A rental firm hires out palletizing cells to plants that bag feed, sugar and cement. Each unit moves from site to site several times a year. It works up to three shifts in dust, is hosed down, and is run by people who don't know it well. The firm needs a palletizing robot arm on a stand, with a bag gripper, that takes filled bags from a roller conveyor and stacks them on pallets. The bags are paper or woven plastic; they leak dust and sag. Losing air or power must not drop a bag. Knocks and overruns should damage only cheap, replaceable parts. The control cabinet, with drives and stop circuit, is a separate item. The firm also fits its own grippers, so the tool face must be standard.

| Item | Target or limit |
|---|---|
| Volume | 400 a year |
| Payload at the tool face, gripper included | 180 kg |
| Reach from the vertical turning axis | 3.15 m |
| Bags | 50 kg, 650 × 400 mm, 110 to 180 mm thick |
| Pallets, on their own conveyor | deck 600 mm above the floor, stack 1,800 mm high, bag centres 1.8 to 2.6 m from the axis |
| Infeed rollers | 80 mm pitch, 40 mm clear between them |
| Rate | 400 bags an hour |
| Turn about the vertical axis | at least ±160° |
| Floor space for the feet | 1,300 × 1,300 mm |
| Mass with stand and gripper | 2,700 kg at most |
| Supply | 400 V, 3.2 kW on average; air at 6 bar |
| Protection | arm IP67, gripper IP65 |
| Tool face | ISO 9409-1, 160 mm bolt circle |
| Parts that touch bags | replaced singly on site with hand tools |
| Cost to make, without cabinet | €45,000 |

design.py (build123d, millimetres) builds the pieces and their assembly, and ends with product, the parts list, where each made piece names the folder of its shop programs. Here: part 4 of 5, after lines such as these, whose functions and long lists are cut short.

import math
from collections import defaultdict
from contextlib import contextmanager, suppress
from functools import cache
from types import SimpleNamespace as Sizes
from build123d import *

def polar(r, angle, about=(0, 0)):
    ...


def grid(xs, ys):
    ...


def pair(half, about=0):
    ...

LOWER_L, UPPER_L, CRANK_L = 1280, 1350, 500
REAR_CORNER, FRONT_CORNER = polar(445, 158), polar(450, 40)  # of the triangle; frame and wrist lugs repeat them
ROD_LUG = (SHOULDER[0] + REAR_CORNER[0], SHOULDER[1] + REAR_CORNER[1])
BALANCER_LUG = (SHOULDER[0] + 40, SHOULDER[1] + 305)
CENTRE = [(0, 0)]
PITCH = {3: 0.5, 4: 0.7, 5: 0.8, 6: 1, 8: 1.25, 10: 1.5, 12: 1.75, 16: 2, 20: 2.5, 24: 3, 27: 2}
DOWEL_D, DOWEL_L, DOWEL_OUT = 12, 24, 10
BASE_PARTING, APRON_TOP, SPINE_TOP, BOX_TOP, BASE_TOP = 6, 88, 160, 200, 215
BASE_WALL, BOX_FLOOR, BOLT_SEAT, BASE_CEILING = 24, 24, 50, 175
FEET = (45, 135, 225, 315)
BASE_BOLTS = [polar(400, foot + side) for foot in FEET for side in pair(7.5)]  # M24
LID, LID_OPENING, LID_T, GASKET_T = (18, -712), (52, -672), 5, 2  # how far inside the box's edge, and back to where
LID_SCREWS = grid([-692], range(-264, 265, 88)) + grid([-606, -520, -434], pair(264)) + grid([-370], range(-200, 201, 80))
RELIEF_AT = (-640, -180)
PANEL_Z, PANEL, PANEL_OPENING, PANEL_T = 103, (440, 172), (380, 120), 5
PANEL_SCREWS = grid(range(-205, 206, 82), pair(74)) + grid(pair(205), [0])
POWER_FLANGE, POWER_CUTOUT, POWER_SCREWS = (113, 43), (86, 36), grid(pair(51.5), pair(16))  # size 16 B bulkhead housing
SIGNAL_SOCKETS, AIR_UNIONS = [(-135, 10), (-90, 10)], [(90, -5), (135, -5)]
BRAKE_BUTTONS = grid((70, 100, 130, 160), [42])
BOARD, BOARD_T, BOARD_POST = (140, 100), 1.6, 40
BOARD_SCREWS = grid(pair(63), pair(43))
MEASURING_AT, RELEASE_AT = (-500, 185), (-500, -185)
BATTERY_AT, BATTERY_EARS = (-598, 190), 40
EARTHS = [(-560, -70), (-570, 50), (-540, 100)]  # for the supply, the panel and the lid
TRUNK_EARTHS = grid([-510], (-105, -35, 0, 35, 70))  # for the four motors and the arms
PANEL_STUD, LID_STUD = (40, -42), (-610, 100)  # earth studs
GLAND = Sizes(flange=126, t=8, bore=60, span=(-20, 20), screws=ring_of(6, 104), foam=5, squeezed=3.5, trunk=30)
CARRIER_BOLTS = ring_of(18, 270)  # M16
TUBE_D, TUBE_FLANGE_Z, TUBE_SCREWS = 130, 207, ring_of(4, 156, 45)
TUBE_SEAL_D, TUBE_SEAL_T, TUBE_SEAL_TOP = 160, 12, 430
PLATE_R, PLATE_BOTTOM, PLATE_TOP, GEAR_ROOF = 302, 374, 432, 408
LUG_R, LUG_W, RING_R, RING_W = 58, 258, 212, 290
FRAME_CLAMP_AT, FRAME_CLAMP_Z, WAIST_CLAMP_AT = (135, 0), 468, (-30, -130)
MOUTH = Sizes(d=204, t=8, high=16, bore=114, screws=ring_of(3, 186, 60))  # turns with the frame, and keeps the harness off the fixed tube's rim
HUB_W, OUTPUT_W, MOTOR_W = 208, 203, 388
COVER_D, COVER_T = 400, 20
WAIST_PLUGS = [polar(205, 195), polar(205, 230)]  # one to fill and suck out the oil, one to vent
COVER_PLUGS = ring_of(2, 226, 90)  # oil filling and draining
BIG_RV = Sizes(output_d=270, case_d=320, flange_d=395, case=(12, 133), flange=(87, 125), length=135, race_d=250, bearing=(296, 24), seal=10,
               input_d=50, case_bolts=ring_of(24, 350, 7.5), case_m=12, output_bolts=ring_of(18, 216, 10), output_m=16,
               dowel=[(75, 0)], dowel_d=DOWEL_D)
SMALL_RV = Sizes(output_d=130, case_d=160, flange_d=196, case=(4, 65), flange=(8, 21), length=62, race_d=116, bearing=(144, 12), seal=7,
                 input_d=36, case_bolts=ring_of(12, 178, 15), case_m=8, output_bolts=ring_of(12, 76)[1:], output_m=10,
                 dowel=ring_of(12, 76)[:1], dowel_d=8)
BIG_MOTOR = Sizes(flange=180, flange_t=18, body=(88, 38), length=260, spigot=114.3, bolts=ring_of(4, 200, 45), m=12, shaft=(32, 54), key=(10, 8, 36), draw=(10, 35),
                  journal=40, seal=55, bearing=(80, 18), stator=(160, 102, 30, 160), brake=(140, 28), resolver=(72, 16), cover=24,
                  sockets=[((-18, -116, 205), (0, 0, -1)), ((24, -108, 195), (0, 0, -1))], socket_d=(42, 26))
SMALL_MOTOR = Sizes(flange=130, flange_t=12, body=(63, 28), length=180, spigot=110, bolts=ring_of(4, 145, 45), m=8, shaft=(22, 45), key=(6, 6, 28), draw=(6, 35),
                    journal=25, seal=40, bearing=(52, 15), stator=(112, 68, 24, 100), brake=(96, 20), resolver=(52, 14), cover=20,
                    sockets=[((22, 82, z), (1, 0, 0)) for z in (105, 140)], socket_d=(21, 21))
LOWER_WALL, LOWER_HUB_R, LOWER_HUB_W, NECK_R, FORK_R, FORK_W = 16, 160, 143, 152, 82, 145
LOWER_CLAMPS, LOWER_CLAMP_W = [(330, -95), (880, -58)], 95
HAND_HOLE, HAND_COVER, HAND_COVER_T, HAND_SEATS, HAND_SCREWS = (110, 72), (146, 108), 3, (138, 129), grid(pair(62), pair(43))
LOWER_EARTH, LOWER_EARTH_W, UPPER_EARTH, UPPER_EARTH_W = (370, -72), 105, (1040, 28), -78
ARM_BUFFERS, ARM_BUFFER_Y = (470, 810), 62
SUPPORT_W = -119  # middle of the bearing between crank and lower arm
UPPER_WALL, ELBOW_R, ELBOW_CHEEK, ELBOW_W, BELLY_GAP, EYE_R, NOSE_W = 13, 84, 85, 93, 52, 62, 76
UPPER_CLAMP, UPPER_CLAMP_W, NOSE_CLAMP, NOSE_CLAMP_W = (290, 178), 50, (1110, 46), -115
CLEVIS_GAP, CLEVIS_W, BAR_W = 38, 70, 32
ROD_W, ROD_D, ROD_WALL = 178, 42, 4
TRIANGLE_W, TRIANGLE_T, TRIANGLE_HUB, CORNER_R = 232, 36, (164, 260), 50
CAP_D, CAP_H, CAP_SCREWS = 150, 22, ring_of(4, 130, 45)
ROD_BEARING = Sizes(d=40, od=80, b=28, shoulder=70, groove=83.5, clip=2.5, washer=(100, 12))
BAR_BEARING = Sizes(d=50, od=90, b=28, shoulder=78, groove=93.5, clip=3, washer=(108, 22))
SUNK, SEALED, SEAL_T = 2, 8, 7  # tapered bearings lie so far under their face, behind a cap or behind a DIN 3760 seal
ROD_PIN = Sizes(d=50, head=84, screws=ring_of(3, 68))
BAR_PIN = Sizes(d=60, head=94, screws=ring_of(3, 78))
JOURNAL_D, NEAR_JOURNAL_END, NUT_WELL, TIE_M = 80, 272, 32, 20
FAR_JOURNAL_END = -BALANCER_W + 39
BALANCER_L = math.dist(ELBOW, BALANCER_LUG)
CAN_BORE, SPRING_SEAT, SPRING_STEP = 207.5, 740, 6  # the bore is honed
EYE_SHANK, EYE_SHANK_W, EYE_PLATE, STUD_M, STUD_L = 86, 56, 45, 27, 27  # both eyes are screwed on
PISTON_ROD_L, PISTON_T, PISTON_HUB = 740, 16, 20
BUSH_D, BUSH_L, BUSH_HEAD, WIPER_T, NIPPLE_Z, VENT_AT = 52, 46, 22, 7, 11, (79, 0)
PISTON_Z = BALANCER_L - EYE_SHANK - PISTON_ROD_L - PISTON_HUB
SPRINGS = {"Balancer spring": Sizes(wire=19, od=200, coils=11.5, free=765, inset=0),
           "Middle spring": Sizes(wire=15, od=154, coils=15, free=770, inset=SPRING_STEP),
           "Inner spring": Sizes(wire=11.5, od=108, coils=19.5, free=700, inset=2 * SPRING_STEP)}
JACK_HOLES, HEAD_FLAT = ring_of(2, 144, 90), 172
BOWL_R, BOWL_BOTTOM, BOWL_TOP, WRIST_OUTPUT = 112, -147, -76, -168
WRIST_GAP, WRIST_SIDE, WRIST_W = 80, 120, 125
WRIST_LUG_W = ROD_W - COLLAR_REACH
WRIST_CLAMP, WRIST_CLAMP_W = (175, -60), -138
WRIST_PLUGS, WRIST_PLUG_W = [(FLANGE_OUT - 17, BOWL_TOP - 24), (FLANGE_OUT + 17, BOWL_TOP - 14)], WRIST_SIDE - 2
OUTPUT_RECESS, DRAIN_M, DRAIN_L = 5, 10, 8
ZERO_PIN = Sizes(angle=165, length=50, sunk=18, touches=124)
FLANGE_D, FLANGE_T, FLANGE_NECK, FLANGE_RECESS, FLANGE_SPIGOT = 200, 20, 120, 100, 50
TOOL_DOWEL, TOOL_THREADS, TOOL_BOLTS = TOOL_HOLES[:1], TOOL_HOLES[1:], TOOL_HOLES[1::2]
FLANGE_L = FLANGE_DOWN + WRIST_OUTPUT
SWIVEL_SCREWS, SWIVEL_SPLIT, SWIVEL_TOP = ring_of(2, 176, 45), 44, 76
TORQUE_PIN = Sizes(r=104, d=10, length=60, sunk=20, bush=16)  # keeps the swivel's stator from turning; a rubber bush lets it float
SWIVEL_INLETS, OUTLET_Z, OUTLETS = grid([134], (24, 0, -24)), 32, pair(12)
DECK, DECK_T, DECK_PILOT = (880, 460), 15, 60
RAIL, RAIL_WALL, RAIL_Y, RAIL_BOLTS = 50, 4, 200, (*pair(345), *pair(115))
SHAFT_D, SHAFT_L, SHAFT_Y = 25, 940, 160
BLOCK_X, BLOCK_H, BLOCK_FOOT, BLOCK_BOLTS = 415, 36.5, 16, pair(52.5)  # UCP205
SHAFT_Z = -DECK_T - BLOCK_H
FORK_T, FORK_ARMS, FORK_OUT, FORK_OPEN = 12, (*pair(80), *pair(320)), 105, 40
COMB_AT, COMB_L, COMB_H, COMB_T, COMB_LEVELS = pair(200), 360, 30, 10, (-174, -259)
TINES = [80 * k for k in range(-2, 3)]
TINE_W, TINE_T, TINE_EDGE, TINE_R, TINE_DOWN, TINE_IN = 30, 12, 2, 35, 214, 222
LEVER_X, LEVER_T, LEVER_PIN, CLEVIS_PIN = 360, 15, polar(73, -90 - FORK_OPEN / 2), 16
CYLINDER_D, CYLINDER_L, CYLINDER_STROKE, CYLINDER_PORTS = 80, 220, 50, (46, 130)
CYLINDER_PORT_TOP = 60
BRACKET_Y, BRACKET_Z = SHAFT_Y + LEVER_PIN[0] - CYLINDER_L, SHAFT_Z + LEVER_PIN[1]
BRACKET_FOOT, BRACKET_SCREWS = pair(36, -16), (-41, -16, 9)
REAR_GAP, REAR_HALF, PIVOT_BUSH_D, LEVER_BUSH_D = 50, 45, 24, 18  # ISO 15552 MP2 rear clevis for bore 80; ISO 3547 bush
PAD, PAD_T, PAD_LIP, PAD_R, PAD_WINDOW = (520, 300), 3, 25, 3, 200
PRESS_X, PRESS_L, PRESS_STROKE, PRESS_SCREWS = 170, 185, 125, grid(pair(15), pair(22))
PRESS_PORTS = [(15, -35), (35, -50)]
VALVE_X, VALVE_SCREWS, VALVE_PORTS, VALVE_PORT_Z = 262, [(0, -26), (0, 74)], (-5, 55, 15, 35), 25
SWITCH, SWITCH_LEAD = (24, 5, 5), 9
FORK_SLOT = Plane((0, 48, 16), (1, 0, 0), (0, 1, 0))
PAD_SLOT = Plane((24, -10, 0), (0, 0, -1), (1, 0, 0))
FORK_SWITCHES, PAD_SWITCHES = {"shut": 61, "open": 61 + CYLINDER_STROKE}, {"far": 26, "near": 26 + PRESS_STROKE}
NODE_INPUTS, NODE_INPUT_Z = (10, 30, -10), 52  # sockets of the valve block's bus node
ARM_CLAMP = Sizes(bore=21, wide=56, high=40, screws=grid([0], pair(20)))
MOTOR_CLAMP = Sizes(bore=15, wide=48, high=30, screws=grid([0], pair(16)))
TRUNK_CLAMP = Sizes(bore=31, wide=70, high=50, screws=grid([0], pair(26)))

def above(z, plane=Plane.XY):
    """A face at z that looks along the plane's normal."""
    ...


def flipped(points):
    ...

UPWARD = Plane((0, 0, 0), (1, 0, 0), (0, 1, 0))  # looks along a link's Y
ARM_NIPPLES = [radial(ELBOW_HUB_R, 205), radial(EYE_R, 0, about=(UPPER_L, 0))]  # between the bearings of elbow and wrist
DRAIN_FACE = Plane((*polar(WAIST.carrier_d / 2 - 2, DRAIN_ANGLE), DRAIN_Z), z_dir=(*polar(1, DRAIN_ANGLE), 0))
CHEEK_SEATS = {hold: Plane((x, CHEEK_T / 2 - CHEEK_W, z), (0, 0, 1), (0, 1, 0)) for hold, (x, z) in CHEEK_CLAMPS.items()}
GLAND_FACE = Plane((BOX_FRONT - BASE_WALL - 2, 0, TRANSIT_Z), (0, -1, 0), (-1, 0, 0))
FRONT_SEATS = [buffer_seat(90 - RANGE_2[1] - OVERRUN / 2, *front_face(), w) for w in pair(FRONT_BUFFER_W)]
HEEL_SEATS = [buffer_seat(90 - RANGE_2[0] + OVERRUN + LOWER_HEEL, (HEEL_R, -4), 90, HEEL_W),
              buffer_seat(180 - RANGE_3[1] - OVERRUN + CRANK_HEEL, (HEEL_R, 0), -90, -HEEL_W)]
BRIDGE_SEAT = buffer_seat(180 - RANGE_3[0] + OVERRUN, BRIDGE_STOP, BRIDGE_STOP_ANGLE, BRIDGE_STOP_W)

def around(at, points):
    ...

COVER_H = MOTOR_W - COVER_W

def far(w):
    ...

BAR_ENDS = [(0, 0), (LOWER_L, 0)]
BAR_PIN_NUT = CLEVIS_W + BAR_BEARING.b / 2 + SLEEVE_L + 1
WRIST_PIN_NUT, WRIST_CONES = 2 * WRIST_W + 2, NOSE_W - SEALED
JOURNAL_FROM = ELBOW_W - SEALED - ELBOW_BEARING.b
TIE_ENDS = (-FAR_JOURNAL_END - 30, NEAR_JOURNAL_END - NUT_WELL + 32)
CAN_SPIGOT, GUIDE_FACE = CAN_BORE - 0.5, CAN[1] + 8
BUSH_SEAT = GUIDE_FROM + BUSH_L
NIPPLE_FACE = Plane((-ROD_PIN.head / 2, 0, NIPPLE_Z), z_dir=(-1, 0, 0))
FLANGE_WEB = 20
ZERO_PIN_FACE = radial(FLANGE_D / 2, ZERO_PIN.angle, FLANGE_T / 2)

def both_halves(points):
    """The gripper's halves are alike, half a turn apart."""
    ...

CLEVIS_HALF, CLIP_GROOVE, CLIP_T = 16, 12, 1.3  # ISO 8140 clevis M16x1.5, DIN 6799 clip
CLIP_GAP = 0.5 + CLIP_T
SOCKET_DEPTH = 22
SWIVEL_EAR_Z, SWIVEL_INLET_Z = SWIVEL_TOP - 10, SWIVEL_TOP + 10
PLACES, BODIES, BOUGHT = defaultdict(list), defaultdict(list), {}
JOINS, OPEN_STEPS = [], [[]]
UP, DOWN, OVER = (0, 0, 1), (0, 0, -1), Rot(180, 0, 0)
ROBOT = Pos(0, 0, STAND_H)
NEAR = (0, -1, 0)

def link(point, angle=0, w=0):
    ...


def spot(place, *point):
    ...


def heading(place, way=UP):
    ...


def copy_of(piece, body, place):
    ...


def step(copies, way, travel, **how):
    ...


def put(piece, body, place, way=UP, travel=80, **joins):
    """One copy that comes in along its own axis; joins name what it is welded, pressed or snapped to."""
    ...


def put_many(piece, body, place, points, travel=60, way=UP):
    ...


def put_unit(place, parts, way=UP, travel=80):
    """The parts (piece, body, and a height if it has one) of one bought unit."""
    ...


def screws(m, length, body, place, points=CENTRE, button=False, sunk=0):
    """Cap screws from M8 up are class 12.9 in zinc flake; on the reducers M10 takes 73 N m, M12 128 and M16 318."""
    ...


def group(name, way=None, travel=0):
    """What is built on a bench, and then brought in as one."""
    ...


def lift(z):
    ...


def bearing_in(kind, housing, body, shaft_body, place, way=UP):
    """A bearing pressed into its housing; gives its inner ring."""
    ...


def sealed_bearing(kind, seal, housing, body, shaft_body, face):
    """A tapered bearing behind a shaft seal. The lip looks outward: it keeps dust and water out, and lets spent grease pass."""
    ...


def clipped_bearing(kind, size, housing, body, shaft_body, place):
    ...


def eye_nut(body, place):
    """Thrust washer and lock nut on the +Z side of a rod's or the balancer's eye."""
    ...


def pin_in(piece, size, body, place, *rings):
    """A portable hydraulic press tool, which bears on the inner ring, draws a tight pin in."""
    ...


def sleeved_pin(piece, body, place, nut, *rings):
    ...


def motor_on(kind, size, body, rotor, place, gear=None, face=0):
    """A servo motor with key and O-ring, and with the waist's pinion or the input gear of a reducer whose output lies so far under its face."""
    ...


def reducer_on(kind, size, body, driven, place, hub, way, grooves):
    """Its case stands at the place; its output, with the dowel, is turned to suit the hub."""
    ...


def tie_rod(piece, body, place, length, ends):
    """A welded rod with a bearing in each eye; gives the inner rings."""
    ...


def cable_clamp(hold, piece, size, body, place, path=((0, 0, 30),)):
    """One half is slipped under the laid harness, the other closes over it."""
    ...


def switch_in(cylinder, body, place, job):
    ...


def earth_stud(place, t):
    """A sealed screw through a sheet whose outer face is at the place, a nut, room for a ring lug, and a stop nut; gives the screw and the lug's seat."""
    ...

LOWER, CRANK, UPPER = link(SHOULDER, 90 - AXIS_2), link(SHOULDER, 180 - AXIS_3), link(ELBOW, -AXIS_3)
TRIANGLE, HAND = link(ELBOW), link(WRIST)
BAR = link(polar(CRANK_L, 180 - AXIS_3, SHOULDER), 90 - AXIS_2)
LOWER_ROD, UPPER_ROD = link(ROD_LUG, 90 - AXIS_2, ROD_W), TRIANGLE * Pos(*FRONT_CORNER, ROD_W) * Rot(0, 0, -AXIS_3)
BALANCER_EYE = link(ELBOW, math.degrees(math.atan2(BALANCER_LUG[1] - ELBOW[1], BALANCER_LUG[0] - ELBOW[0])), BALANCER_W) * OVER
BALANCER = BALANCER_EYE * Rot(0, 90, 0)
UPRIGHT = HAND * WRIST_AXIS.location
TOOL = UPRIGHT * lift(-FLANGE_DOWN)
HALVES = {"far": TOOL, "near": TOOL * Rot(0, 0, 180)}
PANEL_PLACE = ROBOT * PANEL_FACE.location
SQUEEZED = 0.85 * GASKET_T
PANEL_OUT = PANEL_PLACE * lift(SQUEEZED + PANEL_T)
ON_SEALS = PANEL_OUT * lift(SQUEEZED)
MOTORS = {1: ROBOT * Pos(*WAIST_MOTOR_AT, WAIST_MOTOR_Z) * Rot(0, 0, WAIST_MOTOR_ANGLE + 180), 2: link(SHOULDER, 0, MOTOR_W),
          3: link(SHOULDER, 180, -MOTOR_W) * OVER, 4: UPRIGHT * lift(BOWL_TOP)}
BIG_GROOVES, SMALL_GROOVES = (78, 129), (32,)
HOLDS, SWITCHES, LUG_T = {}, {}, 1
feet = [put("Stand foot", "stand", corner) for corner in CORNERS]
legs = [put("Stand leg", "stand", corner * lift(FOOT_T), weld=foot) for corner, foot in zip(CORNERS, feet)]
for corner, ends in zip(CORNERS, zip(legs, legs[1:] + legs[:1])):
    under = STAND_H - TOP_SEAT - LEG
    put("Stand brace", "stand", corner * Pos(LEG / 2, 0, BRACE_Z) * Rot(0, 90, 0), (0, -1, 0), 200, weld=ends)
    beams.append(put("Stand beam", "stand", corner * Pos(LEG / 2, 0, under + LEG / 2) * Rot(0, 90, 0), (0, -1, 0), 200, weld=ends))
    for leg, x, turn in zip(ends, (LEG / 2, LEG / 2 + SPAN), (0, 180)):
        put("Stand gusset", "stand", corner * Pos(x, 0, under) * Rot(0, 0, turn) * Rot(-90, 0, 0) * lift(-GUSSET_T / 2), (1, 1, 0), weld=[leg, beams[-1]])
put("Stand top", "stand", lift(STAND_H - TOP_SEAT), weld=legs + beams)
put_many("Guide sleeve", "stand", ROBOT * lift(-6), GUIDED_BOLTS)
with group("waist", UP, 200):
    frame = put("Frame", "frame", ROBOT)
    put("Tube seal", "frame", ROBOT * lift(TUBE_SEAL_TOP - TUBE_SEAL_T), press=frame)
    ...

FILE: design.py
for k, foot in enumerate(FEET):
    for piece, z in (("Washer M24", BOLT_SEAT), ("Base bolt", BOLT_SEAT + 4)):
        step([copy_of(piece, "stand", ROBOT * Pos(*at, z)) for at in BASE_BOLTS[2 * k:2 * k + 2]], UP, 0, path=[[0, 0, 90], [*polar(400, foot), 0]])
motor_on("Main", BIG_MOTOR, "frame", "rotor 1", MOTORS[1])
for piece, seats in (("Front buffer", FRONT_SEATS), ("Stop buffer", (*HEEL_SEATS, BRIDGE_SEAT))):
    for seat in seats:
        put(piece, "frame", ROBOT * seat.location, travel=30)
put_many("Oil plug", "frame", ROBOT * lift(TUBE_SEAL_TOP), WAIST_PLUGS)
put("Cable guide", "frame", ROBOT * lift(TUBE_SEAL_TOP))
put_many("Wide washer M6", "frame", seat := ROBOT * lift(TUBE_SEAL_TOP + MOUTH.t), MOUTH.screws, 20)
screws(6, 20, "frame", seat * lift(1.6), MOUTH.screws, button=True)

# ---- lower arm and crank go between the cheeks together
with group("lower arm and crank", heading(LOWER, (1, 0, 0)), 700):
    lower_arm = put("Lower arm", "lower arm", LOWER)
    put_many("Buffer", "lower arm", LOWER * above(ARM_BUFFER_Y, UPWARD).location, grid(ARM_BUFFERS, [0]))
    # The reducers locate both links along the axis, so this bearing's outer ring slides in its seat.
    _, ring = put_unit(LOWER * lift(SUPPORT_W) * OVER * lift(BAR_BEARING.b / 2), [("Bar bearing outer", "lower arm"), ("Bar bearing inner", "crank")], UP, 60)
    crank = put("Crank", "crank", CRANK, (1, 0.5, 0), 420)
    put("Crank journal", "crank", CRANK, DOWN, 140, press=[crank, ring])
    put("Lock nut M50", "crank", CRANK * lift(SUPPORT_W + BAR_BEARING.b / 2), travel=40)
for axis, driven in ((2, "lower arm"), (3, "crank")):
    motor = MOTORS[axis]
    output = motor * lift(OUTPUT_W - MOTOR_W)
    hub = LOWER * lift(OUTPUT_W) if axis == 2 else CRANK * lift(-OUTPUT_W) * OVER
    reducer_on("Shoulder", BIG_RV, "frame", driven, output, hub, UP, BIG_GROOVES)
    screws(16, 160, driven, hub * lift(BIG_RV.length), BIG_RV.output_bolts)
    put("Gear cover", "frame", motor * lift(-COVER_H))
    screws(12, 80, "frame", motor * lift(COVER_T - COVER_H), BIG_RV.case_bolts)
    put_many("Oil plug", "frame", motor, COVER_PLUGS)
    motor_on("Main", BIG_MOTOR, "frame", f"rotor {axis}", motor, "Shoulder input gear", MOTOR_W - OUTPUT_W)

# ---- elbow: two journals, tight in the fork and in the tapered bearings, drawn against a shim by a through rod and centred by ring nuts
with group("upper arm", heading(LOWER, (1, 0, 0)), 400):
    upper_arm = put("Upper arm", "upper arm", UPPER)
    elbow_rings = [sealed_bearing("Elbow", "Elbow seal", upper_arm, "upper arm", "lower arm", UPPER * side * lift(ELBOW_W)) for side in (Pos(), OVER)]
    sealed_bearing("Wrist", "Wrist seal", upper_arm, "upper arm", "wrist", HAND * OVER * lift(NOSE_W))
    put("Wrist spacer", "wrist", HAND, travel=140)
    sealed_bearing("Wrist", "Wrist seal", upper_arm, "upper arm", "wrist", HAND * lift(NOSE_W))
    for face in ARM_NIPPLES:
        put("Grease nipple", "upper arm", UPPER * face.location, travel=20)
near_side, far_side = LOWER * Pos(LOWER_L, 0), LOWER * Pos(LOWER_L, 0) * OVER
put("Triangle journal", "lower arm", near_side, travel=260, press=[elbow_rings[0], lower_arm])
with group("far journal", heading(far_side), 260):
    put("Balancer journal", "lower arm", far_side, press=[elbow_rings[1], lower_arm])
    put("Elbow shim", "lower arm", far_side * lift(-JOURNAL_FROM), DOWN, 40)
for side in (near_side, far_side):
    put("Lock nut M80", "lower arm", side * lift(FORK_W), travel=200)
put("Elbow through rod", "lower arm", near_side * lift(TIE_ENDS[1]), travel=700)
for seat in (near_side * lift(NEAR_JOURNAL_END - NUT_WELL), far_side * lift(FAR_JOURNAL_END)):
    put("Washer M20", "lower arm", seat)
    put("Stop nut M20", "lower arm", seat * lift(3))

# ---- parallel bar
with group("parallel bar", heading(CRANK, (1, 0, 0)), 250):
    bar = put("Parallel bar", "parallel bar", BAR)
    bar_rings = [clipped_bearing("Bar", BAR_BEARING, bar, "parallel bar", body, BAR * Pos(end)) for body, end in zip(("crank", "upper arm"), BAR_ENDS)]
    for body, end in zip(("crank", "upper arm"), BAR_ENDS):
        put("Bar thrust washer", body, BAR * Pos(*end, BAR_BEARING.b / 2), travel=30)
sleeved_pin("Bar pin", "crank", CRANK * Pos(CRANK_L, 0, CLEVIS_W), BAR_PIN_NUT, bar_rings[0])
sleeved_pin("Bar pin", "upper arm", UPPER * Pos(-CRANK_L, 0, CLEVIS_W), BAR_PIN_NUT, bar_rings[1])

# ---- wrist
with group("wrist", heading(UPPER, (1, 0, 0)), 250):
    wrist = put("Wrist housing", "wrist", HAND)
    output = UPRIGHT * lift(WRIST_OUTPUT)
    reducer_on("Flange", SMALL_RV, "wrist", "flange", output, output, DOWN, SMALL_GROOVES)
    screws(8, 30, "wrist", output * lift(SMALL_RV.flange[0]) * OVER, SMALL_RV.case_bolts)
    motor_on("Wrist", SMALL_MOTOR, "wrist", "rotor 4", MOTORS[4], "Flange input gear", BOWL_TOP - WRIST_OUTPUT)
    put_many("Oil plug", "wrist", HAND * far(WRIST_PLUG_W).location, flipped(WRIST_PLUGS))
    put("Drain plug", "flange", output * lift(OUTPUT_RECESS) * OVER, travel=20)
    torque_pin = put("Torque pin", "wrist", UPRIGHT * Pos(0, TORQUE_PIN.r, BOWL_BOTTOM + TORQUE_PIN.sunk - TORQUE_PIN.length), DOWN, press=wrist)
    with group("flange", DOWN, 100):
        put("Tool flange", "flange", TOOL)
        put("Zero pin", "flange", TOOL * ZERO_PIN_FACE.location * lift(-ZERO_PIN.sunk), travel=30, press="Tool flange-1")
        stator, _ = put_unit(TOOL, [("Swivel stator", "wrist"), ("Swivel rotor", "flange")])
        put("Torque bush", "wrist", TOOL * Pos(0, TORQUE_PIN.r, SWIVEL_EAR_Z), travel=20, press=[stator, torque_pin])
        screws(6, 25, "flange", TOOL * lift(7) * OVER, flipped(SWIVEL_SCREWS))
    screws(10, 35, "flange", TOOL * lift(FLANGE_L - FLANGE_WEB) * OVER, SMALL_RV.output_bolts)
    wrist_stud = pin_in("Collar pin", ROD_PIN, "wrist", HAND * Pos(*FRONT_CORNER, WRIST_LUG_W), wrist)
# Pin and sleeve are pressed in while feeler forks prop the cheeks; the nut then clamps sleeve, cones and spacer against the pin's shoulder.
pin_in("Wrist pin", BAR_PIN, "wrist", HAND * lift(WRIST_W), wrist)
put("Wrist sleeve", "wrist", seat := HAND * lift(WRIST_W - WRIST_PIN_NUT), DOWN, press=wrist)
put("Lock nut M50", "wrist", seat * OVER, travel=25)

# ---- levelling linkage
lower_rings = tie_rod("Lower tie rod", "lower rod", LOWER_ROD, LOWER_L, ("frame", "triangle"))
OPEN_STEPS[-1][-1].update({"from": heading(LOWER_ROD, (0, 1, 0))})
upper_rings = tie_rod("Upper tie rod", "upper rod", UPPER_ROD, UPPER_L, ("triangle", "wrist"))
JOINS.append([upper_rings[1], wrist_stud, "press"])
eye_nut("wrist", HAND * Pos(*FRONT_CORNER, ROD_W))
with group("triangle", NEAR, 160):
    triangle = put("Triangle", "triangle", TRIANGLE)
    sealed_bearing("Elbow", "Triangle seal", triangle, "triangle", "lower arm", TRIANGLE * lift(TRIANGLE_HUB[0]) * OVER)
    bearing_in("Elbow", triangle, "triangle", "lower arm", TRIANGLE * lift(TRIANGLE_HUB[1] - SUNK))
# The triangle's cones slide onto their seat, and the lock nut sets their preload. Grease goes in at the cap and through both.
put("Lock nut M65", "lower arm", near_side * lift(TRIANGLE_HUB[1] - SUNK))
put("Cap gasket", "triangle", TRIANGLE * lift(TRIANGLE_HUB[1]))
put("Elbow cap", "triangle", seat := TRIANGLE * lift(TRIANGLE_HUB[1] + SQUEEZED))
screws(6, 20, "triangle", seat * lift(6), CAP_SCREWS, button=True)
put("Grease nipple", "triangle", seat * lift(CAP_H), travel=20)
for body, boss, ring in (("frame", link(ROD_LUG), lower_rings[0]), ("triangle", TRIANGLE * Pos(REAR_CORNER), lower_rings[1]),
                        ("triangle", TRIANGLE * Pos(FRONT_CORNER), upper_rings[0])):
    pin_in("Rod pin", ROD_PIN, body, boss * lift(LUG_W), ring)
    eye_nut(body, boss * lift(ROD_W) * OVER)

# ---- electrics in the base's rear box
FLOOR = ROBOT * lift(BOX_FLOOR)
TRANSIT = ROBOT * GLAND_FACE.location * lift(GLAND.squeezed)
put("Gland gasket", "stand", ROBOT * GLAND_FACE.location, travel=40)
gland = put("Cable gland", "stand", TRANSIT, travel=60)
screws(6, 25, "stand", TRANSIT * lift(GLAND.t), GLAND.screws, sunk=40)
put("Battery", "stand", FLOOR * Pos(BATTERY_AT), travel=40)
screws(4, 10, "stand", FLOOR * Pos(*BATTERY_AT, 3), grid([0], pair(BATTERY_EARS)))
earth_screws = screws(6, 10, "stand", FLOOR * lift(LUG_T), EARTHS + TRUNK_EARTHS)  # the lugs lie on bare metal
ARM_EARTHS = {"lower arm": LOWER * Pos(*LOWER_EARTH, LOWER_EARTH_W) * OVER, "upper arm": UPPER * Pos(*UPPER_EARTH, UPPER_EARTH_W) * OVER}
arm_screws = {body: screws(6, 10, body, seat * lift(LUG_T))[0] for body, seat in ARM_EARTHS.items()}
for piece, at in (("Measuring board", MEASURING_AT), ("Brake release board", RELEASE_AT)):
    put_many("Board post", "stand", FLOOR * Pos(at), BOARD_SCREWS, 20)
    put(piece, "stand", FLOOR * Pos(*at, BOARD_POST), travel=30)
    screws(4, 10, "stand", FLOOR * Pos(*at, BOARD_POST + BOARD_T), BOARD_SCREWS)
put("Panel gasket", "stand", PANEL_PLACE)
with group("connector panel", heading(PANEL_PLACE)):
    put("Connector panel", "stand", PANEL_PLACE * lift(SQUEEZED))
    panel_stud = earth_stud(PANEL_OUT * Pos(PANEL_STUD), PANEL_T)
screws(6, 16, "stand", PANEL_OUT, PANEL_SCREWS, button=True)
put("Socket gasket", "stand", PANEL_OUT)
put("Power socket", "stand", ON_SEALS)
screws(4, 10, "stand", ON_SEALS * lift(4), POWER_SCREWS)
put_many("Sealing ring", "stand", PANEL_OUT, SIGNAL_SOCKETS + BRAKE_BUTTONS + AIR_UNIONS)
put_many("Signal socket", "stand", ON_SEALS, SIGNAL_SOCKETS[:1])
put_many("Tool socket", "stand", ON_SEALS, SIGNAL_SOCKETS[1:])
put_many("Brake button", "stand", ON_SEALS, BRAKE_BUTTONS)
put_many("Air union", "stand", ON_SEALS, AIR_UNIONS)

# ---- the harness is drawn through the open arms, then clamped, and potted in its gland between two foam dams
for hold, face in CHEEK_SEATS.items():
    cable_clamp(hold, "Trunk clamp", TRUNK_CLAMP, "frame", ROBOT * face.location)
cable_clamp("frame", "Trunk clamp", TRUNK_CLAMP, "frame", ROBOT * Pos(*FRAME_CLAMP_AT, FRAME_CLAMP_Z))
cable_clamp("waist", "Motor cable clamp", MOTOR_CLAMP, "frame", ROBOT * Pos(*WAIST_CLAMP_AT, PLATE_TOP))
for hold, at, w in zip(("shoulder", "fork"), LOWER_CLAMPS, HAND_SEATS):
    cable_clamp(hold, "Arm cable clamp", ARM_CLAMP, "lower arm", LOWER * Pos(*at, LOWER_CLAMP_W) * OVER, [(0, 0, LOWER_CLAMP_W + w)])
cable_clamp("elbow", "Arm cable clamp", ARM_CLAMP, "upper arm", UPPER * Pos(*UPPER_CLAMP, UPPER_CLAMP_W) * OVER, [(0, 0, 30), (-140, -19.5, 0), (0, 0, 110)])
cable_clamp("nose", "Wrist cable clamp", ARM_CLAMP, "upper arm", UPPER * Pos(*NOSE_CLAMP, NOSE_CLAMP_W) * OVER)
cable_clamp("wrist", "Wrist cable clamp", ARM_CLAMP, "wrist", HAND * Pos(*WRIST_CLAMP, WRIST_CLAMP_W) * OVER)
step([resin := copy_of("Cable seal", "stand", TRANSIT)], UP, 0, in_place="poured")
JOINS.append([resin, gland, "glue"])
HOLDS["base"] = {"by": resin, "after": resin, "at": spot(TRANSIT), "along": [1, 0, 0]}
for at, w in zip(LOWER_CLAMPS, HAND_SEATS):
    put("Arm cover", "lower arm", seat := LOWER * Pos(*at, -w) * OVER, travel=20)
    screws(6, 12, "lower arm", seat * lift(HAND_COVER_T), HAND_SCREWS, button=True)
put("Lid gasket", "stand", ROBOT * lift(BOX_TOP))
with group("lid"):
    put("Base lid", "stand", ROBOT * lift(BOX_TOP + SQUEEZED))
    put("Relief valve", "stand", ROBOT * Pos(*RELIEF_AT, BOX_TOP + SQUEEZED + LID_T), travel=30)
    lid_stud = earth_stud(ROBOT * Pos(*LID_STUD, BOX_TOP + SQUEEZED + LID_T), LID_T)
screws(6, 16, "stand", ROBOT * lift(BOX_TOP + SQUEEZED + LID_T), LID_SCREWS, button=True)

# ---- balancer: closed in a press and welded shut; its jack screws hold it at the length of its two pins, and then give way to the plugs
frame_stud = pin_in("Collar pin", ROD_PIN, "frame", link(BALANCER_LUG, 0, -LUG_W) * OVER, frame)
lower_eye = BALANCER_EYE * Pos(BALANCER_L, 0) * Rot(0, 0, 180)
with group("balancer", heading(BALANCER_EYE), 200):
    put("Piston rod", "piston", BALANCER * lift(PISTON_Z + PISTON_HUB))
    put("Balancer piston", "piston", BALANCER * lift(PISTON_Z), DOWN)
    step([copy_of("Guide strip", "piston", BALANCER * lift(PISTON_Z))], UP, 0, in_place="wound")
    screws(20, 50, "piston", BALANCER * lift(PISTON_Z + PISTON_HUB - PISTON_T) * OVER, sunk=PISTON_HUB)
    for piece, spring in reversed(SPRINGS.items()):
        put(piece, "can", BALANCER * lift(PISTON_Z + spring.inset), UP, 820)
    put("Spring sleeve", "can", BALANCER * lift(SPRING_SEAT - SPRING_STEP), UP, 520)
    guide = put("Balancer guide", "can", BALANCER, UP, 250)
    with group("balancer can", heading(BALANCER, DOWN), 720):
        head = put("Balancer head", "can", BALANCER)
        put("Balancer can", "can", BALANCER, weld=[head, guide])
    with group("guide bush", heading(BALANCER), 250):
        bush = put("Guide bush", "can", seat := BALANCER * lift(BUSH_SEAT))
        put("Rod wiper", "can", seat * lift(BUSH_HEAD) * OVER, DOWN, 20, press=bush)
        put("Grease nipple", "can", seat * NIPPLE_FACE.location, travel=20)
    screws(6, 35, "can", seat * lift(BUSH_HEAD), ROD_PIN.screws)
    put("Breather", "can", BALANCER * Pos(*VENT_AT, GUIDE_FACE), travel=50)
    can_eye, piston_eye = (put("Balancer eye", body, place, (-1, 0, 0), 50) for body, place in (("can", BALANCER_EYE), ("piston", lower_eye)))
    JOINS.append([clipped_bearing("Rod", ROD_BEARING, can_eye, "can", "lower arm", BALANCER_EYE), "Balancer journal-1", "press"])
    JOINS.append([clipped_bearing("Rod", ROD_BEARING, piston_eye, "piston", "frame", lower_eye), frame_stud, "press"])
eye_nut("lower arm", BALANCER_EYE)
eye_nut("frame", lower_eye)
put_many("Jack hole plug", "can", BALANCER * lift(EYE_SHANK) * OVER, JACK_HOLES, 20)

# ---- gripper
put("Centring ring", "flange", TOOL, DOWN)
put("Tool dowel", "flange", TOOL * Pos(*TOOL_DOWEL[0], -DOWEL_OUT), DOWN, press="Tool flange-1")
SHAFTS = {name: half * Plane.YZ.location * Pos(SHAFT_Y, SHAFT_Z) for name, half in HALVES.items()}
CYLINDERS = {name: half * Plane.YZ.location * Pos(BRACKET_Y, BRACKET_Z, LEVER_X) for name, half in HALVES.items()}
with group("gripper", DOWN, 150):
    put("Gripper deck", "flange", TOOL * lift(-DECK_T))
    for name, half in HALVES.items():
        shaft, cylinder, fork, underside = SHAFTS[name], CYLINDERS[name], f"{name} fork", half * lift(-DECK_T)
        put("Gripper rail", "flange", half * Pos(0, RAIL_Y, RAIL / 2))
        screws(8, 30, "flange", half * lift(RAIL_WALL), grid(RAIL_BOLTS, [RAIL_Y]), sunk=RAIL)
        put_many("Stop nut M8", "flange", underside * OVER, grid(RAIL_BOLTS, [-RAIL_Y]), 20)
        press, _ = put_unit(underside * Pos(PRESS_X, 0), [("Pad cylinder", "flange"), ("Pad slide", "pad")], DOWN)
        switch_in(press, "flange", underside * Pos(PRESS_X, 0) * PAD_SLOT.location * Pos(PAD_SWITCHES[name], 0), f"{name} pad")
        screws(8, 30, "flange", half * Pos(PRESS_X, 0), PRESS_SCREWS, button=True)
        put("Valve block", "flange", half * Pos(VALVE_X, 0))
        screws(6, 20, "flange", half * Pos(VALVE_X, 0, 6), VALVE_SCREWS)
        with group(f"{name} bracket", heading(cylinder, (0, -1, 0))):
            put("Pivot bush", "flange", cylinder, press=put("Cylinder bracket", "flange", cylinder * lift(-LEVER_T / 2)))
        screws(8, 30, "flange", half * Pos(LEVER_X, BRACKET_Y), grid([0], BRACKET_SCREWS), button=True)
        with group(fork, heading(shaft, (1, -1, 0)), 200):
            axle = put("Fork shaft", fork, shaft)
            arms = {x: put("Fork arm", fork, shaft * lift(x - FORK_T / 2), (0, 0, math.copysign(1, x)), 420, weld=axle) for x in FORK_ARMS}
            lever = put("Fork lever", fork, shaft * lift(LEVER_X - LEVER_T / 2), travel=140, weld=axle)
            combs = [(x, shaft * Pos(FORK_OUT + COMB_T / 2, level, x) * Rot(0, 90, 0)) for x, level in grid(COMB_AT, COMB_LEVELS)]
            for middle, comb in combs:
                put("Comb bar", fork, comb, weld=[arm for x, arm in arms.items() if x * middle > 0])
            put("Lever bush", fork, shaft * Pos(*LEVER_PIN, LEVER_X - LEVER_T / 2), travel=20, press=lever)
            for x in pair(BLOCK_X):
                block = shaft * lift(x) * Rot(0, 0 if x > 0 else 180, 0)
                put_unit(block, [("Pillow block", "flange"), ("Pillow insert", fork)], travel=100)
                put("Set screw", fork, block * Pos(0, -SHAFT_D / 2 - 6, 16) * Rot(90, 0, 0), travel=15)
            row = shaft * Pos(FORK_OUT + COMB_T + TINE_T / 2, COMB_LEVELS[0])
            put_many("Tine", fork, row, [(0, 0, middle + x) for middle, x in grid(COMB_AT, TINES)], 60, (1, 0, 0))
            for _, comb in combs:
                screws(8, 20, fork, comb * lift(COMB_T / 2 + TINE_T), grid(TINES, [0]), button=True)
        screws(10, 30, "flange", underside * Pos(0, SHAFT_Y, -BLOCK_FOOT) * OVER, grid(pair(BLOCK_X), BLOCK_BOLTS))
        barrel, _ = put_unit(cylinder, [("Cylinder barrel", f"{name} barrel"), ("Cylinder rod", f"{name} ram")], (0, -1, 0), 80)
        for state, x in FORK_SWITCHES.items():
            switch_in(barrel, f"{name} barrel", cylinder * FORK_SLOT.location * Pos(x, 0), f"{name} {state}")
        for piece, body, x, ears in (("Cylinder pin", f"{name} barrel", 0, REAR_HALF), ("Clevis pin", f"{name} ram", CYLINDER_L, CLEVIS_HALF)):
            pin = put(piece, body, cylinder * Pos(x, 0), travel=2 * ears + 10)
            put("E-clip", body, cylinder * Pos(x, 0, -ears - CLIP_GAP) * Rot(0, 0, 90), (-1, 0, 0), 25, snap=pin)
    put("Top pad", "pad", TOOL * lift(-DECK_T - PRESS_L), (1, 0, 0), 800)
    screws(8, 12, "pad", TOOL * lift(-DECK_T - PRESS_L - PAD_T) * OVER, both_halves(around((PRESS_X, 0), PRESS_SCREWS)), button=True)
put_many("Washer M12", "flange", TOOL * lift(-DECK_T) * OVER, TOOL_BOLTS, 20)
screws(12, 35, "flange", TOOL * lift(-DECK_T - 2.5) * OVER, TOOL_BOLTS)

# ================================================================ wiring
# The cabinet holds the mains fuses, drives, contactors and stop circuit; its floor cables plug into the base's panel.
# 400 V from four drives, 30 A (78 A peak) to motors 1 to 3 and 6.2 A (18 A peak) to motor 4: power socket pins 1 to 12.
# At 1.35 N m/A that is the motors' continuous and peak torque, and their back EMF at the axes' top speed is 360 V at most.
# The socket's leading earth contact, pin 21, goes to the base; from there leads go to each motor, both arms, the panel and the lid.
# 24 V, 3.2 A through the cabinet's two brake contactors in series: pins 13 and 14, a 5 A fuse and each button's resting contact to its brake.
# 24 V, 0.9 A through the cabinet's service key switch, off in every other mode: pin 15, a 2 A fuse and a pressed button to its brake.
# The stop button has the drives slow the arm, and then opens the brake and motor contactors, which break the currents themselves.
# 24 V, 0.3 A and RS-422: 8-pin signal socket to the measuring board, which feeds each resolver and thermistor; the battery backs its counters.
# 24 V, 0.6 A and a CAN fieldbus: 5-pin tool socket, through the swivel's slip ring, to the node on each valve block. Two air lines at 6 bar run with them.
# Each node drives its four solenoids, and feeds and reads its pressure switch and three cylinder switches. The arm lifts only with air,
# both forks shut and the pad stopped on a bag, and goes down onto a bag only with both forks open and the pad up.
# Both blocks are switched together. Without current the valves stay as they are, so forks and pad keep the bag; a knob bleeds them for service.
# All that crosses a joint is torsion grade, for 360 degrees a metre each way; at the waist the cables lie greased in a loose braid,
# and the 0.75 m that rises from the base to the cheek's clamp takes 240 a metre.
def plug(on, by, place, at, out, **more):
    return {"on": on, "by": by, "at": spot(place, *at), "out": heading(place, out), **more}


def lug(screw, seat, out):
    return plug(screw, "ring M6", seat, (0, 0, 0), out, row=heading(seat))


def way(place, *points):
    return [spot(place, *point) for point in points]


def resolver_nets(axis):
    """Excitation, sine and cosine pairs; the thermistor, which lies in one chain with the others; and the screen's drain wire."""
    return [*(f"{winding}{axis}{leg}" for winding in ("EXC", "SIN", "COS") for leg in "AB"), f"PTC{axis}", f"PTC{axis + 1}" if axis < 4 else "GND", "GND"]


def button_nets(axis):
    """Common, resting and pressed contact."""
    return [f"BRAKE{axis}", "BRAKES_RUN", "BRAKES_SERVICE"]


def cores(nets, amps):
    colours = ("white", "brown", "green", "yellow", "grey", "pink", "blue", "red", "black")  # DIN 47100
    return [[net, str(pin), str(pin), colour, amps] for pin, (net, colour) in enumerate(zip(nets, colours), 1)]


def inside_panel(on, by, at, **more):
    return plug(on, by, ON_SEALS, (*at, -SOCKET_DEPTH), DOWN, row=heading(PANEL_OUT, (1, 0, 0)), **more)


BUS_NETS = ["+24V", "GND", "CALL_A", "CALL_B", "SEND_A", "SEND_B", "GND"]
BRAKE_NETS = ["BRAKES_SWITCHED", "0V_BRAKE", "BRAKES_KEYED"]
TOOL_NETS = ["TOOL_SCREEN", "+24V_TOOL", "0V_TOOL", "CAN_H", "CAN_L"]  # pins after CiA 303-1
WIRE = "PTFE flex 600 V"
ends = {"power": inside_panel("Power socket-1", "heavy-duty 21", (0, 0), amps=40),
        "earth": lug(earth_screws[0], FLOOR * Pos(EARTHS[0]), (1, 0, 0)),
        **{f"earth{k}": lug(screw, FLOOR * Pos(at), (1, 0, 0)) for k, (screw, at) in enumerate(zip(earth_screws[len(EARTHS):], TRUNK_EARTHS), 1)},
        **{body: lug(arm_screws[body], seat, (1, 0, 0) if body == "lower arm" else (-1, 0, 0)) for body, seat in ARM_EARTHS.items()},
        "brakes": {"board": "Brake release board-1", "ref": "J5"},
        "tool": inside_panel("Tool socket-1", "M12 5", SIGNAL_SOCKETS[1]),
        "ring": plug("Swivel stator-1", "M12 5", TOOL, (*SWIVEL_INLETS[0], SWIVEL_INLET_Z), UP)}
wires = [[net, f"power.{12 + pin}", f"brakes.{pin}", f"0.75 mm2 {colour} {WIRE}", amps] for pin, net, colour, amps in zip((1, 2, 3), BRAKE_NETS, ("red", "blue", "orange"), (3.5, 3.5, 1))]
wires += [["PE", start, f"{end}.1", f"{mm2} mm2 green-yellow {WIRE}"] for start, end, mm2 in (("power.21", "earth", 10), ("earth5.1", "lower arm", 2.5), ("lower arm.1", "upper arm", 2.5))]
cables = [{"kind": "5x0.34 screened twisted-pair robot cable", "d": 5.5, "from": "tool", "to": "ring", "cores": cores(TOOL_NETS, 0.6)}]
for line in (1, 2):
    ends[f"air{line}"] = inside_panel(f"Air union-{line}", "fitting", AIR_UNIONS[line - 1])
    ends[f"swivel{line}"] = plug("Swivel stator-1", "fitting", TOOL, (*SWIVEL_INLETS[line], SWIVEL_INLET_Z), UP)
    cables.append({"kind": "PU hose 8x5", "d": 8, "from": f"air{line}", "to": f"swivel{line}"})
for axis, place in MOTORS.items():
    size, housing, shells, mm2, amps = (BIG_MOTOR, f"Main motor housing-{axis}", ("M40", "M23"), 10, 30) if axis < 4 else (SMALL_MOTOR, "Wrist motor housing-1", ("M17", "M17"), 1.5, 6.2)
    ends |= {f"motor{axis}": plug(housing, f"{shells[0]} 6", place, *size.sockets[0], keyed="numbered sleeves"),
             f"resolver{axis}": plug(housing, f"{shells[1]} 9", place, *size.sockets[1], keyed="numbered sleeves"),
             f"brake{axis}": {"board": "Brake release board-1", "ref": f"J{axis}", "keyed": "numbered sleeves"},
             f"measure{axis}": {"board": "Measuring board-1", "ref": f"J{axis}", "keyed": "numbered sleeves"}}
    wires += [[f"{phase}{axis}", f"power.{3 * axis - 2 + k}", f"motor{axis}.{pin}", f"{mm2} mm2 {colour} {WIRE}", amps]
              for k, (phase, pin, colour) in enumerate(zip("UVW", (1, 2, 6), ("brown", "black", "grey")))]
    wires += [["PE", f"earth{axis}.1", f"motor{axis}.3", f"{mm2} mm2 green-yellow {WIRE}"],
              [f"BRAKE{axis}", f"brake{axis}.1", f"motor{axis}.4", f"0.5 mm2 red {WIRE}", 1], [BRAKE_NETS[1], f"brake{axis}.2", f"motor{axis}.5", f"0.5 mm2 white {WIRE}", 1]]
    cables.append({"kind": "9x0.14 screened twisted-pair robot cable", "d": 5.5, "from": f"measure{axis}", "to": f"resolver{axis}", "cores": cores(resolver_nets(axis), 0.05)})
BOX_LEADS = {"tool": 310, "air1": 335, "air2": 355, "brake1": 275, "brake2": 295, "brake3": 315, "brake4": 335, "measure1": 345, "measure2": 325, "measure3": 305, "measure4": 285,
             "earth1": 205, "earth2": 165, "earth3": 160, "earth4": 170, "earth5": 180}

runs = [*([end, length, "base"] for end, length in BOX_LEADS.items()),
        {"via": ["power", 265, "base"], "cover": "ties"},
        ["power", 185, "earth"],
        ["power", 250, "brakes"],
        {"via": ["base", 1130, *way(ROBOT, (-230, 0, 62), (-110, 0, 50), (-25, 5, 105), (0, 8, 210), (0, -8, 340), (3, -38, 440), (8, -110, 570), (13, -175, 720)), "riser"], "cover": "grey braid"},
        {"via": ["riser", 425, *way(ROBOT, (-5, -190, 882), (-60, -192, 892), (-95, -195, 835), (-50, -195, 765), (35, -192, 700)), "return"], "cover": "grey braid"},
        {"via": ["return", 290, *way(ROBOT, (58, -170, 545), (62, -110, 505), (78, -35, 493)), "frame"], "cover": "grey braid"},
        ["shoulder", 85, "lower arm"],
        ["nose", 145, "upper arm"],
        {"via": ["frame", 435, *way(ROBOT, (215, -30, 480), (215, -100, 460), (130, -130, 450)), "waist"], "cover": "braid"},
        {"via": ["waist", 435, *way(ROBOT, (-140, -90, 450), (-200, 60, 460)), "motor1"], "cover": "sleeve"},
        ["waist", 400, *way(ROBOT, (-130, -90, 450), (-175, 30, 460)), "resolver1"],
        {"via": ["frame", 670, *way(ROBOT, (250, -70, 505), (272, -235, 513), (278, -330, 560), (280, -420, 670)), "motor2"], "cover": "sleeve"},
        ["frame", 705, *way(ROBOT, (265, -70, 505), (298, -235, 513), (312, -330, 560), (320, -420, 670)), "resolver2"],
        {"via": ["frame", 695, *way(ROBOT, (275, 70, 505), (298, 235, 513), (312, 330, 560), (320, 420, 670)), "motor3"], "cover": "sleeve"},
        ["frame", 685, *way(ROBOT, (255, 70, 505), (272, 235, 513), (278, 330, 560), (280, 420, 670)), "resolver3"],
        {"via": ["frame", 755, *way(ROBOT, (310, 0, 570)), *way(LOWER, (0, -85, 35)), "shoulder"], "cover": "braid"},
        {"via": ["shoulder", 570, "fork"], "cover": "braid"},
        {"via": ["fork", 810, *way(LOWER, (LOWER_L - 40, -85, 0)), *way(UPPER, (120, 145, 10)), "elbow"], "cover": "braid"},
        {"via": ["elbow", 885, *way(UPPER, (700, 125, -10), (850, 98, -40), (920, 84, -68), (1010, 62, -115)), "nose"], "cover": "braid"},
        {"via": ["nose", 485, *way(HAND, (10, -10, -175)), "wrist"], "cover": "grey braid"},
        {"via": ["wrist", 330, *way(HAND, (330, -55, -150), (385, -10, -115)), "motor4"], "cover": "grey sleeve"},
        ["wrist", 380, *way(HAND, (330, -50, -160), (400, 10, -125)), "resolver4"],
        ["wrist", 340, *way(HAND, (320, -50, -140), (385, -60, -60)), "ring"],
        ["wrist", 415, *way(HAND, (340, -55, -150), (410, -75, -60)), "swivel1"],
        ["wrist", 480, *way(HAND, (350, -45, -160), (430, -55, -50)), "swivel2"]]
HARNESSES = [
    {"name": "Manipulator", "after": "Air union-2", "ends": ends, "holds": HOLDS, "runs": runs, "wires": wires, "cables": cables},
    {"name": "Measuring bus", "after": "Air union-2", "runs": [["socket", 210, "board"]],
     "ends": {"socket": inside_panel("Signal socket-1", "M12 8", SIGNAL_SOCKETS[0]), "board": {"board": "Measuring board-1", "ref": "J5"}},
     "cables": [{"kind": "7x0.25 screened twisted-pair cable", "d": 5.8, "from": "socket", "to": "board", "cores": cores(BUS_NETS, 0.3)}]},
    {"name": "Brake buttons", "after": "Air union-2", "runs": [["board", length, f"button{axis}"] for axis, length in zip(MOTORS, (215, 195, 175, 160))],
     "ends": {"board": {"board": "Brake release board-1", "ref": "J6"},
              **{f"button{axis}": inside_panel(f"Brake button-{axis}", "lead", at, pitch=3) for axis, at in zip(MOTORS, BRAKE_BUTTONS)}},
     "wires": [[net, f"board.{axis + 4 * k}", f"button{axis}.{k + 1}", f"0.5 mm2 {colour} {WIRE}", 1]
               for axis in MOTORS for k, (net, colour) in enumerate(zip(button_nets(axis), ("white", "red", "orange")))]},
    *({"name": f"{cover} earth", "after": "Air union-2", "runs": [["base", length, "cover"]], "wires": [["PE", "base.1", "cover.1", "4 mm2 green-yellow flex"]],
       "ends": {"base": lug(earth_screws[k], FLOOR * Pos(EARTHS[k]), leaves), "cover": lug(*stud, arrives)}}
      for k, cover, stud, length, leaves, arrives in ((1, "Panel", panel_stud, 170, (-1, 0, 0), (-1, 0, 0)), (2, "Lid", lid_stud, 320, (1, 0, 0), (1, 0, 0)))),
    {"name": "Battery lead", "after": "Air union-2", "runs": [["battery", 170, "board"]],
     "ends": {"battery": plug("Battery-1", "lead", FLOOR, (*BATTERY_AT, 38), UP, row=[0, 1, 0], pitch=2.5), "board": {"board": "Measuring board-1", "ref": "J6"}},
     "wires": [["VBAT", "battery.1", "board.1", "AWG24 red", 0.1], ["GND", "battery.2", "board.2", "AWG24 black", 0.1]]}]


def hose(name, d, start, end, *run):
    return {"name": name, "ends": {"a": start, "b": end}, "runs": [["a", *run, "b"]], "cables": [{"kind": f"PU hose {d}x{round(0.65 * d)}", "d": d, "from": "a", "to": "b"}]}


for k, (name, half) in enumerate(HALVES.items(), 1):
    valve, air, signal = f"Valve block-{k}", *OUTLETS
    outlets = [plug(valve, "fitting", half, (VALVE_X + 34, y, VALVE_PORT_Z), (1, 0, 0)) for y in VALVE_PORTS]
    ports = [plug(f"Cylinder barrel-{k}", "fitting", CYLINDERS[name], (x, CYLINDER_PORT_TOP, 0), (0, 1, 0)) for x in CYLINDER_PORTS]
    ports += [plug(f"Pad cylinder-{k}", "fitting", half, (PRESS_X + 36, y, z - DECK_T), (1, 0, 0)) for y, z in PRESS_PORTS]
    window = way(half, *((LEVER_X - 22, y, -DECK_T / 2) for y, _ in PRESS_PORTS))
    jobs = {"fork open": [140], "fork shut": [128], "pad down": [225, window[0]], "pad up": [235, window[1]]}
    HARNESSES += [hose(f"{name} {job}", 6, start, end, *run) for (job, run), start, end in zip(jobs.items(), outlets, ports)]
    HARNESSES += [hose(f"{name} supply", 8, plug("Swivel rotor-1", "fitting", half, (104, air, OUTLET_Z), (1, 0, 0)), plug(valve, "fitting", half, (VALVE_X - 30, air, OUTLET_Z), (-1, 0, 0)), 135),
                  {"name": f"{name} valve lead", "runs": [["a", 71, "b"]],
                   "ends": {"a": plug("Swivel rotor-1", "M8 5", half, (104, signal, OUTLET_Z), (1, 0, 0)), "b": plug(valve, "M8 5", half, (VALVE_X - 30, signal, OUTLET_Z), (-1, 0, 0))},
                   "cables": [{"kind": "5x0.14 screened twisted-pair cable", "d": 4.4, "from": "a", "to": "b", "cores": cores(TOOL_NETS, 0.3)}]}]
    leads = {"shut": [160], "open": [155], "pad": [{"far": 260, "near": 325}[name], *way(half, (LEVER_X - 5, -6, 10), (LEVER_X - 50, -10, -45))]}
    for (job, run), y in zip(leads.items(), NODE_INPUTS):
        switch, place = SWITCHES[f"{name} {job}"]
        nets = ((TOOL_NETS[1], "1", "brown"), (TOOL_NETS[2], "3", "blue"), (f"{name}_{job}".upper(), "4", "black"))  # IEC 60947-5-2
        HARNESSES.append({"name": f"{name} {job} switch", "runs": [["node", *run, "switch"]],
                          "ends": {"node": plug(valve, "M8 4", half, (VALVE_X + 34, y, NODE_INPUT_Z), (1, 0, 0), keyed="numbered sleeves"),
                                   "switch": plug(switch, "lead", place, (SWITCH_LEAD, 0, 0), UP)},
                          "cables": [{"kind": "3x0.14 robot cable", "d": 2.9, "from": "node", "to": "switch", "cores": [[net, pin, pin, colour, 0.02] for net, pin, colour in nets]}]})


# ================================================================ pieces
WHITE, GREY = "#ecebe6 paint", "#6f7473 paint"
IRON, CAST_ALU, STEEL, WELD_STEEL, ALLOY = "ductile iron", "aluminium A356", "mild steel S235", "structural steel S355", "alloy steel 42CrMo4"
MADE = [(STEEL, GREY, "Stand foot, Stand leg, Stand beam, Stand brace, Stand gusset"),
        (STEEL, WHITE, "Stand top, Base lid, Connector panel, Arm cover"),
        (IRON, WHITE, "Base, Frame, Gear cover, Lower arm, Crank, Parallel bar, Upper arm"),
        (CAST_ALU, WHITE, "Triangle, Wrist housing"),
        (WELD_STEEL, WHITE, "Lower tie rod, Upper tie rod, Rod eye, Balancer eye, Stop dog"),
        (WELD_STEEL, "#9a9a96 paint", "Balancer can, Balancer head, Balancer guide"),
        (WELD_STEEL, "chrome", "Piston rod"),
        (WELD_STEEL, "blackened steel", "Balancer piston, Cable tube"),
        ("spring steel", "blackened steel", "Balancer spring, Middle spring, Inner spring"),
        ("phosphor bronze", "bronze", "Guide bush, Rod thrust washer, Bar thrust washer, Pivot bush"),
        (ALLOY, "zinc steel", "Rod pin, Collar pin, Bar pin, Wrist pin, Pin sleeve, Crank journal, Triangle journal, Balancer journal"),
        ("steel C45", "zinc steel", "Guide sleeve, Tool flange, Centring ring, Clevis pin"),
        (STEEL, "zinc steel", "Pinion washer, Cylinder bracket, Fork arm, Fork lever, Comb bar"),
        (WELD_STEEL, "zinc steel", "Fork shaft, Stop pin"),
        ("aluminium 6061-T6", WHITE, "Elbow cap"),
        ("aluminium 6061-T6", "aluminium", "Gripper deck, Gripper rail, Tine, Cable gland"),
        ("stainless steel 304", "stainless steel", "Top pad"),
        ("rubber NBR", "black rubber", "Lid gasket, Panel gasket"),
        ("foam", "black rubber", "Gland gasket"),  # closed-cell EPDM
        ("FR4", "green plastic", "Measuring board, Brake release board"),
        (ALLOY, "steel", "Wrist sleeve"),
        ("steel C45", "steel", "Wrist spacer, Elbow shim"),
        ("acetal (POM)", "white plastic", "Spring sleeve, Cable guide"),
        ("rubber NBR", "black rubber", "Cap gasket")]


def threads(m, points, z0, z1, male=False, pitch=None):
    return [{"male": male, "d": m, "pitch": pitch or PITCH[m], "from": [x, y, z0], "to": [x, y, z1]} for x, y in points]


def unit(name, *parts):
    """The parts of one bought unit: piece, finish, grams and threads."""
    for piece, finish, grams, *tapped_holes in parts:
        BOUGHT[piece] = {"bought": name, "finish": finish, "grams": grams, "threads": sum(tapped_holes, [])}
        if "rubber" in finish:
            BOUGHT[piece]["material"] = "rubber NR" if piece == "Buffer" else "rubber NBR" if "NBR" in name else "rubber FKM"


unit("AC servo motor 400 V, 1.35 N m/A, 40 N m at 30 A, 100 N m peak at 78 A, 4500 rpm, 6 kW S1 and 19 kW S3, 180 flange, with 24 V 75 N m brake, resolver, thermistor and FKM shaft seal",
     ("Main motor housing", WHITE, 7000), ("Main motor cover", WHITE, 700), ("Main motor stator", "copper", 11000), ("Main motor brake", "blackened steel", 2900),
     ("Main motor rotor", "steel", 7800, threads(10, CENTRE, -BIG_MOTOR.shaft[1], 26 - BIG_MOTOR.shaft[1])), ("Main motor resolver", "brass", 350), ("Main motor bearing", "steel", 370),
     ("Main motor seal", "black rubber", 15))
unit("AC servo motor 400 V, 1.35 N m/A, 8.3 N m at 6.2 A, 23 N m peak at 18 A, 4500 rpm, 1.7 kW S1 and 3.9 kW S3, 130 flange, with 24 V 12 N m brake, resolver, thermistor and FKM shaft seal",
     ("Wrist motor housing", WHITE, 2400), ("Wrist motor cover", WHITE, 300), ("Wrist motor stator", "copper", 3300), ("Wrist motor brake", "blackened steel", 950),
     ("Wrist motor rotor", "steel", 1900, threads(6, CENTRE, -SMALL_MOTOR.shaft[1], 26 - SMALL_MOTOR.shaft[1])), ("Wrist motor resolver", "brass", 180), ("Wrist motor bearing", "steel", 130),
     ("Wrist motor seal", "black rubber", 10))
unit("hollow cycloidal reducer, RV-700C class, 35.6:1, 6860 N m, with centre gear m2.5 z142 and an H7 hole for the stop pin",
     ("Waist reducer case", WHITE, 78000), ("Centre gear", "steel", 16000), ("Waist reducer bearing", "steel", 5500), ("Waist reducer seal", "black rubber", 300),
     ("Waist reducer carrier", WHITE, 90000, threads(16, CARRIER_BOLTS, BASE_TOP, BASE_TOP + 36), threads(6, TUBE_SCREWS, TUBE_FLANGE_Z, TUBE_FLANGE_Z + 16),
      [{"male": False, "d": 16, "pitch": 1.5, "from": spot(DRAIN_FACE.location), "to": spot(DRAIN_FACE.location, 0, 0, -15)}]))
unit("spur pinion m2.5 z28 for the waist reducer, case-hardened 60 HRC, flanks ground to ISO 1328 grade 5", ("Waist pinion", "steel", 850))
unit("cycloidal reducer, RV-700N class, 203.5:1, 7000 N m", ("Shoulder reducer case", WHITE, 26000), ("Shoulder reducer output", "steel", 57000),
     ("Shoulder input gear", "steel", 700), ("Shoulder reducer bearing", "steel", 3400), ("Shoulder reducer seal", "black rubber", 150))
unit("cycloidal reducer, RV-60N class, 81:1, 600 N m", ("Flange reducer case", WHITE, 2900), ("Flange input gear", "steel", 300), ("Flange reducer bearing", "steel", 450),
     ("Flange reducer output", "steel", 5200, threads(10, SMALL_RV.output_bolts, 0, 19), threads(DRAIN_M, CENTRE, OUTPUT_RECESS, OUTPUT_RECESS + DRAIN_L, pitch=1)),
     ("Flange reducer seal", "black rubber", 30))
unit("through-bore swivel, rotary union for 2 air lines with 6-way gold slip ring for 24 V 2 A and CAN, with the bus terminator", ("Swivel stator", "aluminium", 1500),
     ("Swivel rotor", "aluminium", 1800, threads(6, SWIVEL_SCREWS, FLANGE_T, FLANGE_T + 16)))
for kind, name, grams in (("Rod", "sealed spherical roller bearing BS2-2208-2RS/C3 40x80x28", 570), ("Bar", "sealed spherical roller bearing BS2-2210-2RS/C3 50x90x28", 700),
                          ("Elbow", "tapered roller bearing 32013 65x100x23", 620), ("Wrist", "tapered roller bearing 32010 50x80x20", 380)):
    unit(name, (f"{kind} bearing inner", "steel", 0.6 * grams), (f"{kind} bearing outer", "steel", 0.4 * grams))
unit("pillow block bearing UCP205", ("Pillow block", GREY, 600),
     ("Pillow insert", "steel", 200, [{"male": False, "d": 6, "pitch": 1, "from": [0, -18, 16], "to": [0, -SHAFT_D / 2, 16]}]))
unit("pneumatic cylinder ISO 21287 80 x 50, 6 bar, with self-adjusting air cushions for 8 J at both ends, MP2 and rod clevises and throttled push-in fittings", ("Cylinder barrel", "aluminium", 1700), ("Cylinder rod", "chrome", 850))
unit("guided pneumatic cylinder 32 x 125, 6 bar, with throttled push-in fittings", ("Pad cylinder", "aluminium", 1700, threads(8, PRESS_SCREWS, 0, -18)),
     ("Pad slide", "chrome", 1200, threads(8, PRESS_SCREWS, -PRESS_L, 12 - PRESS_L)))
unit("valve block, two detented 5/2 double-solenoid valves 24 V 1 W, non-return inlet, hand bleed valve, 4.5 bar pressure switch, CAN node with three M8 inputs", ("Valve block", "dark grey plastic", 700))
unit("magnetic cylinder switch for T-slot, 24 V PNP, IP67, with clamp screw, lead and M8 plug", ("Cylinder switch", "black plastic", 3))
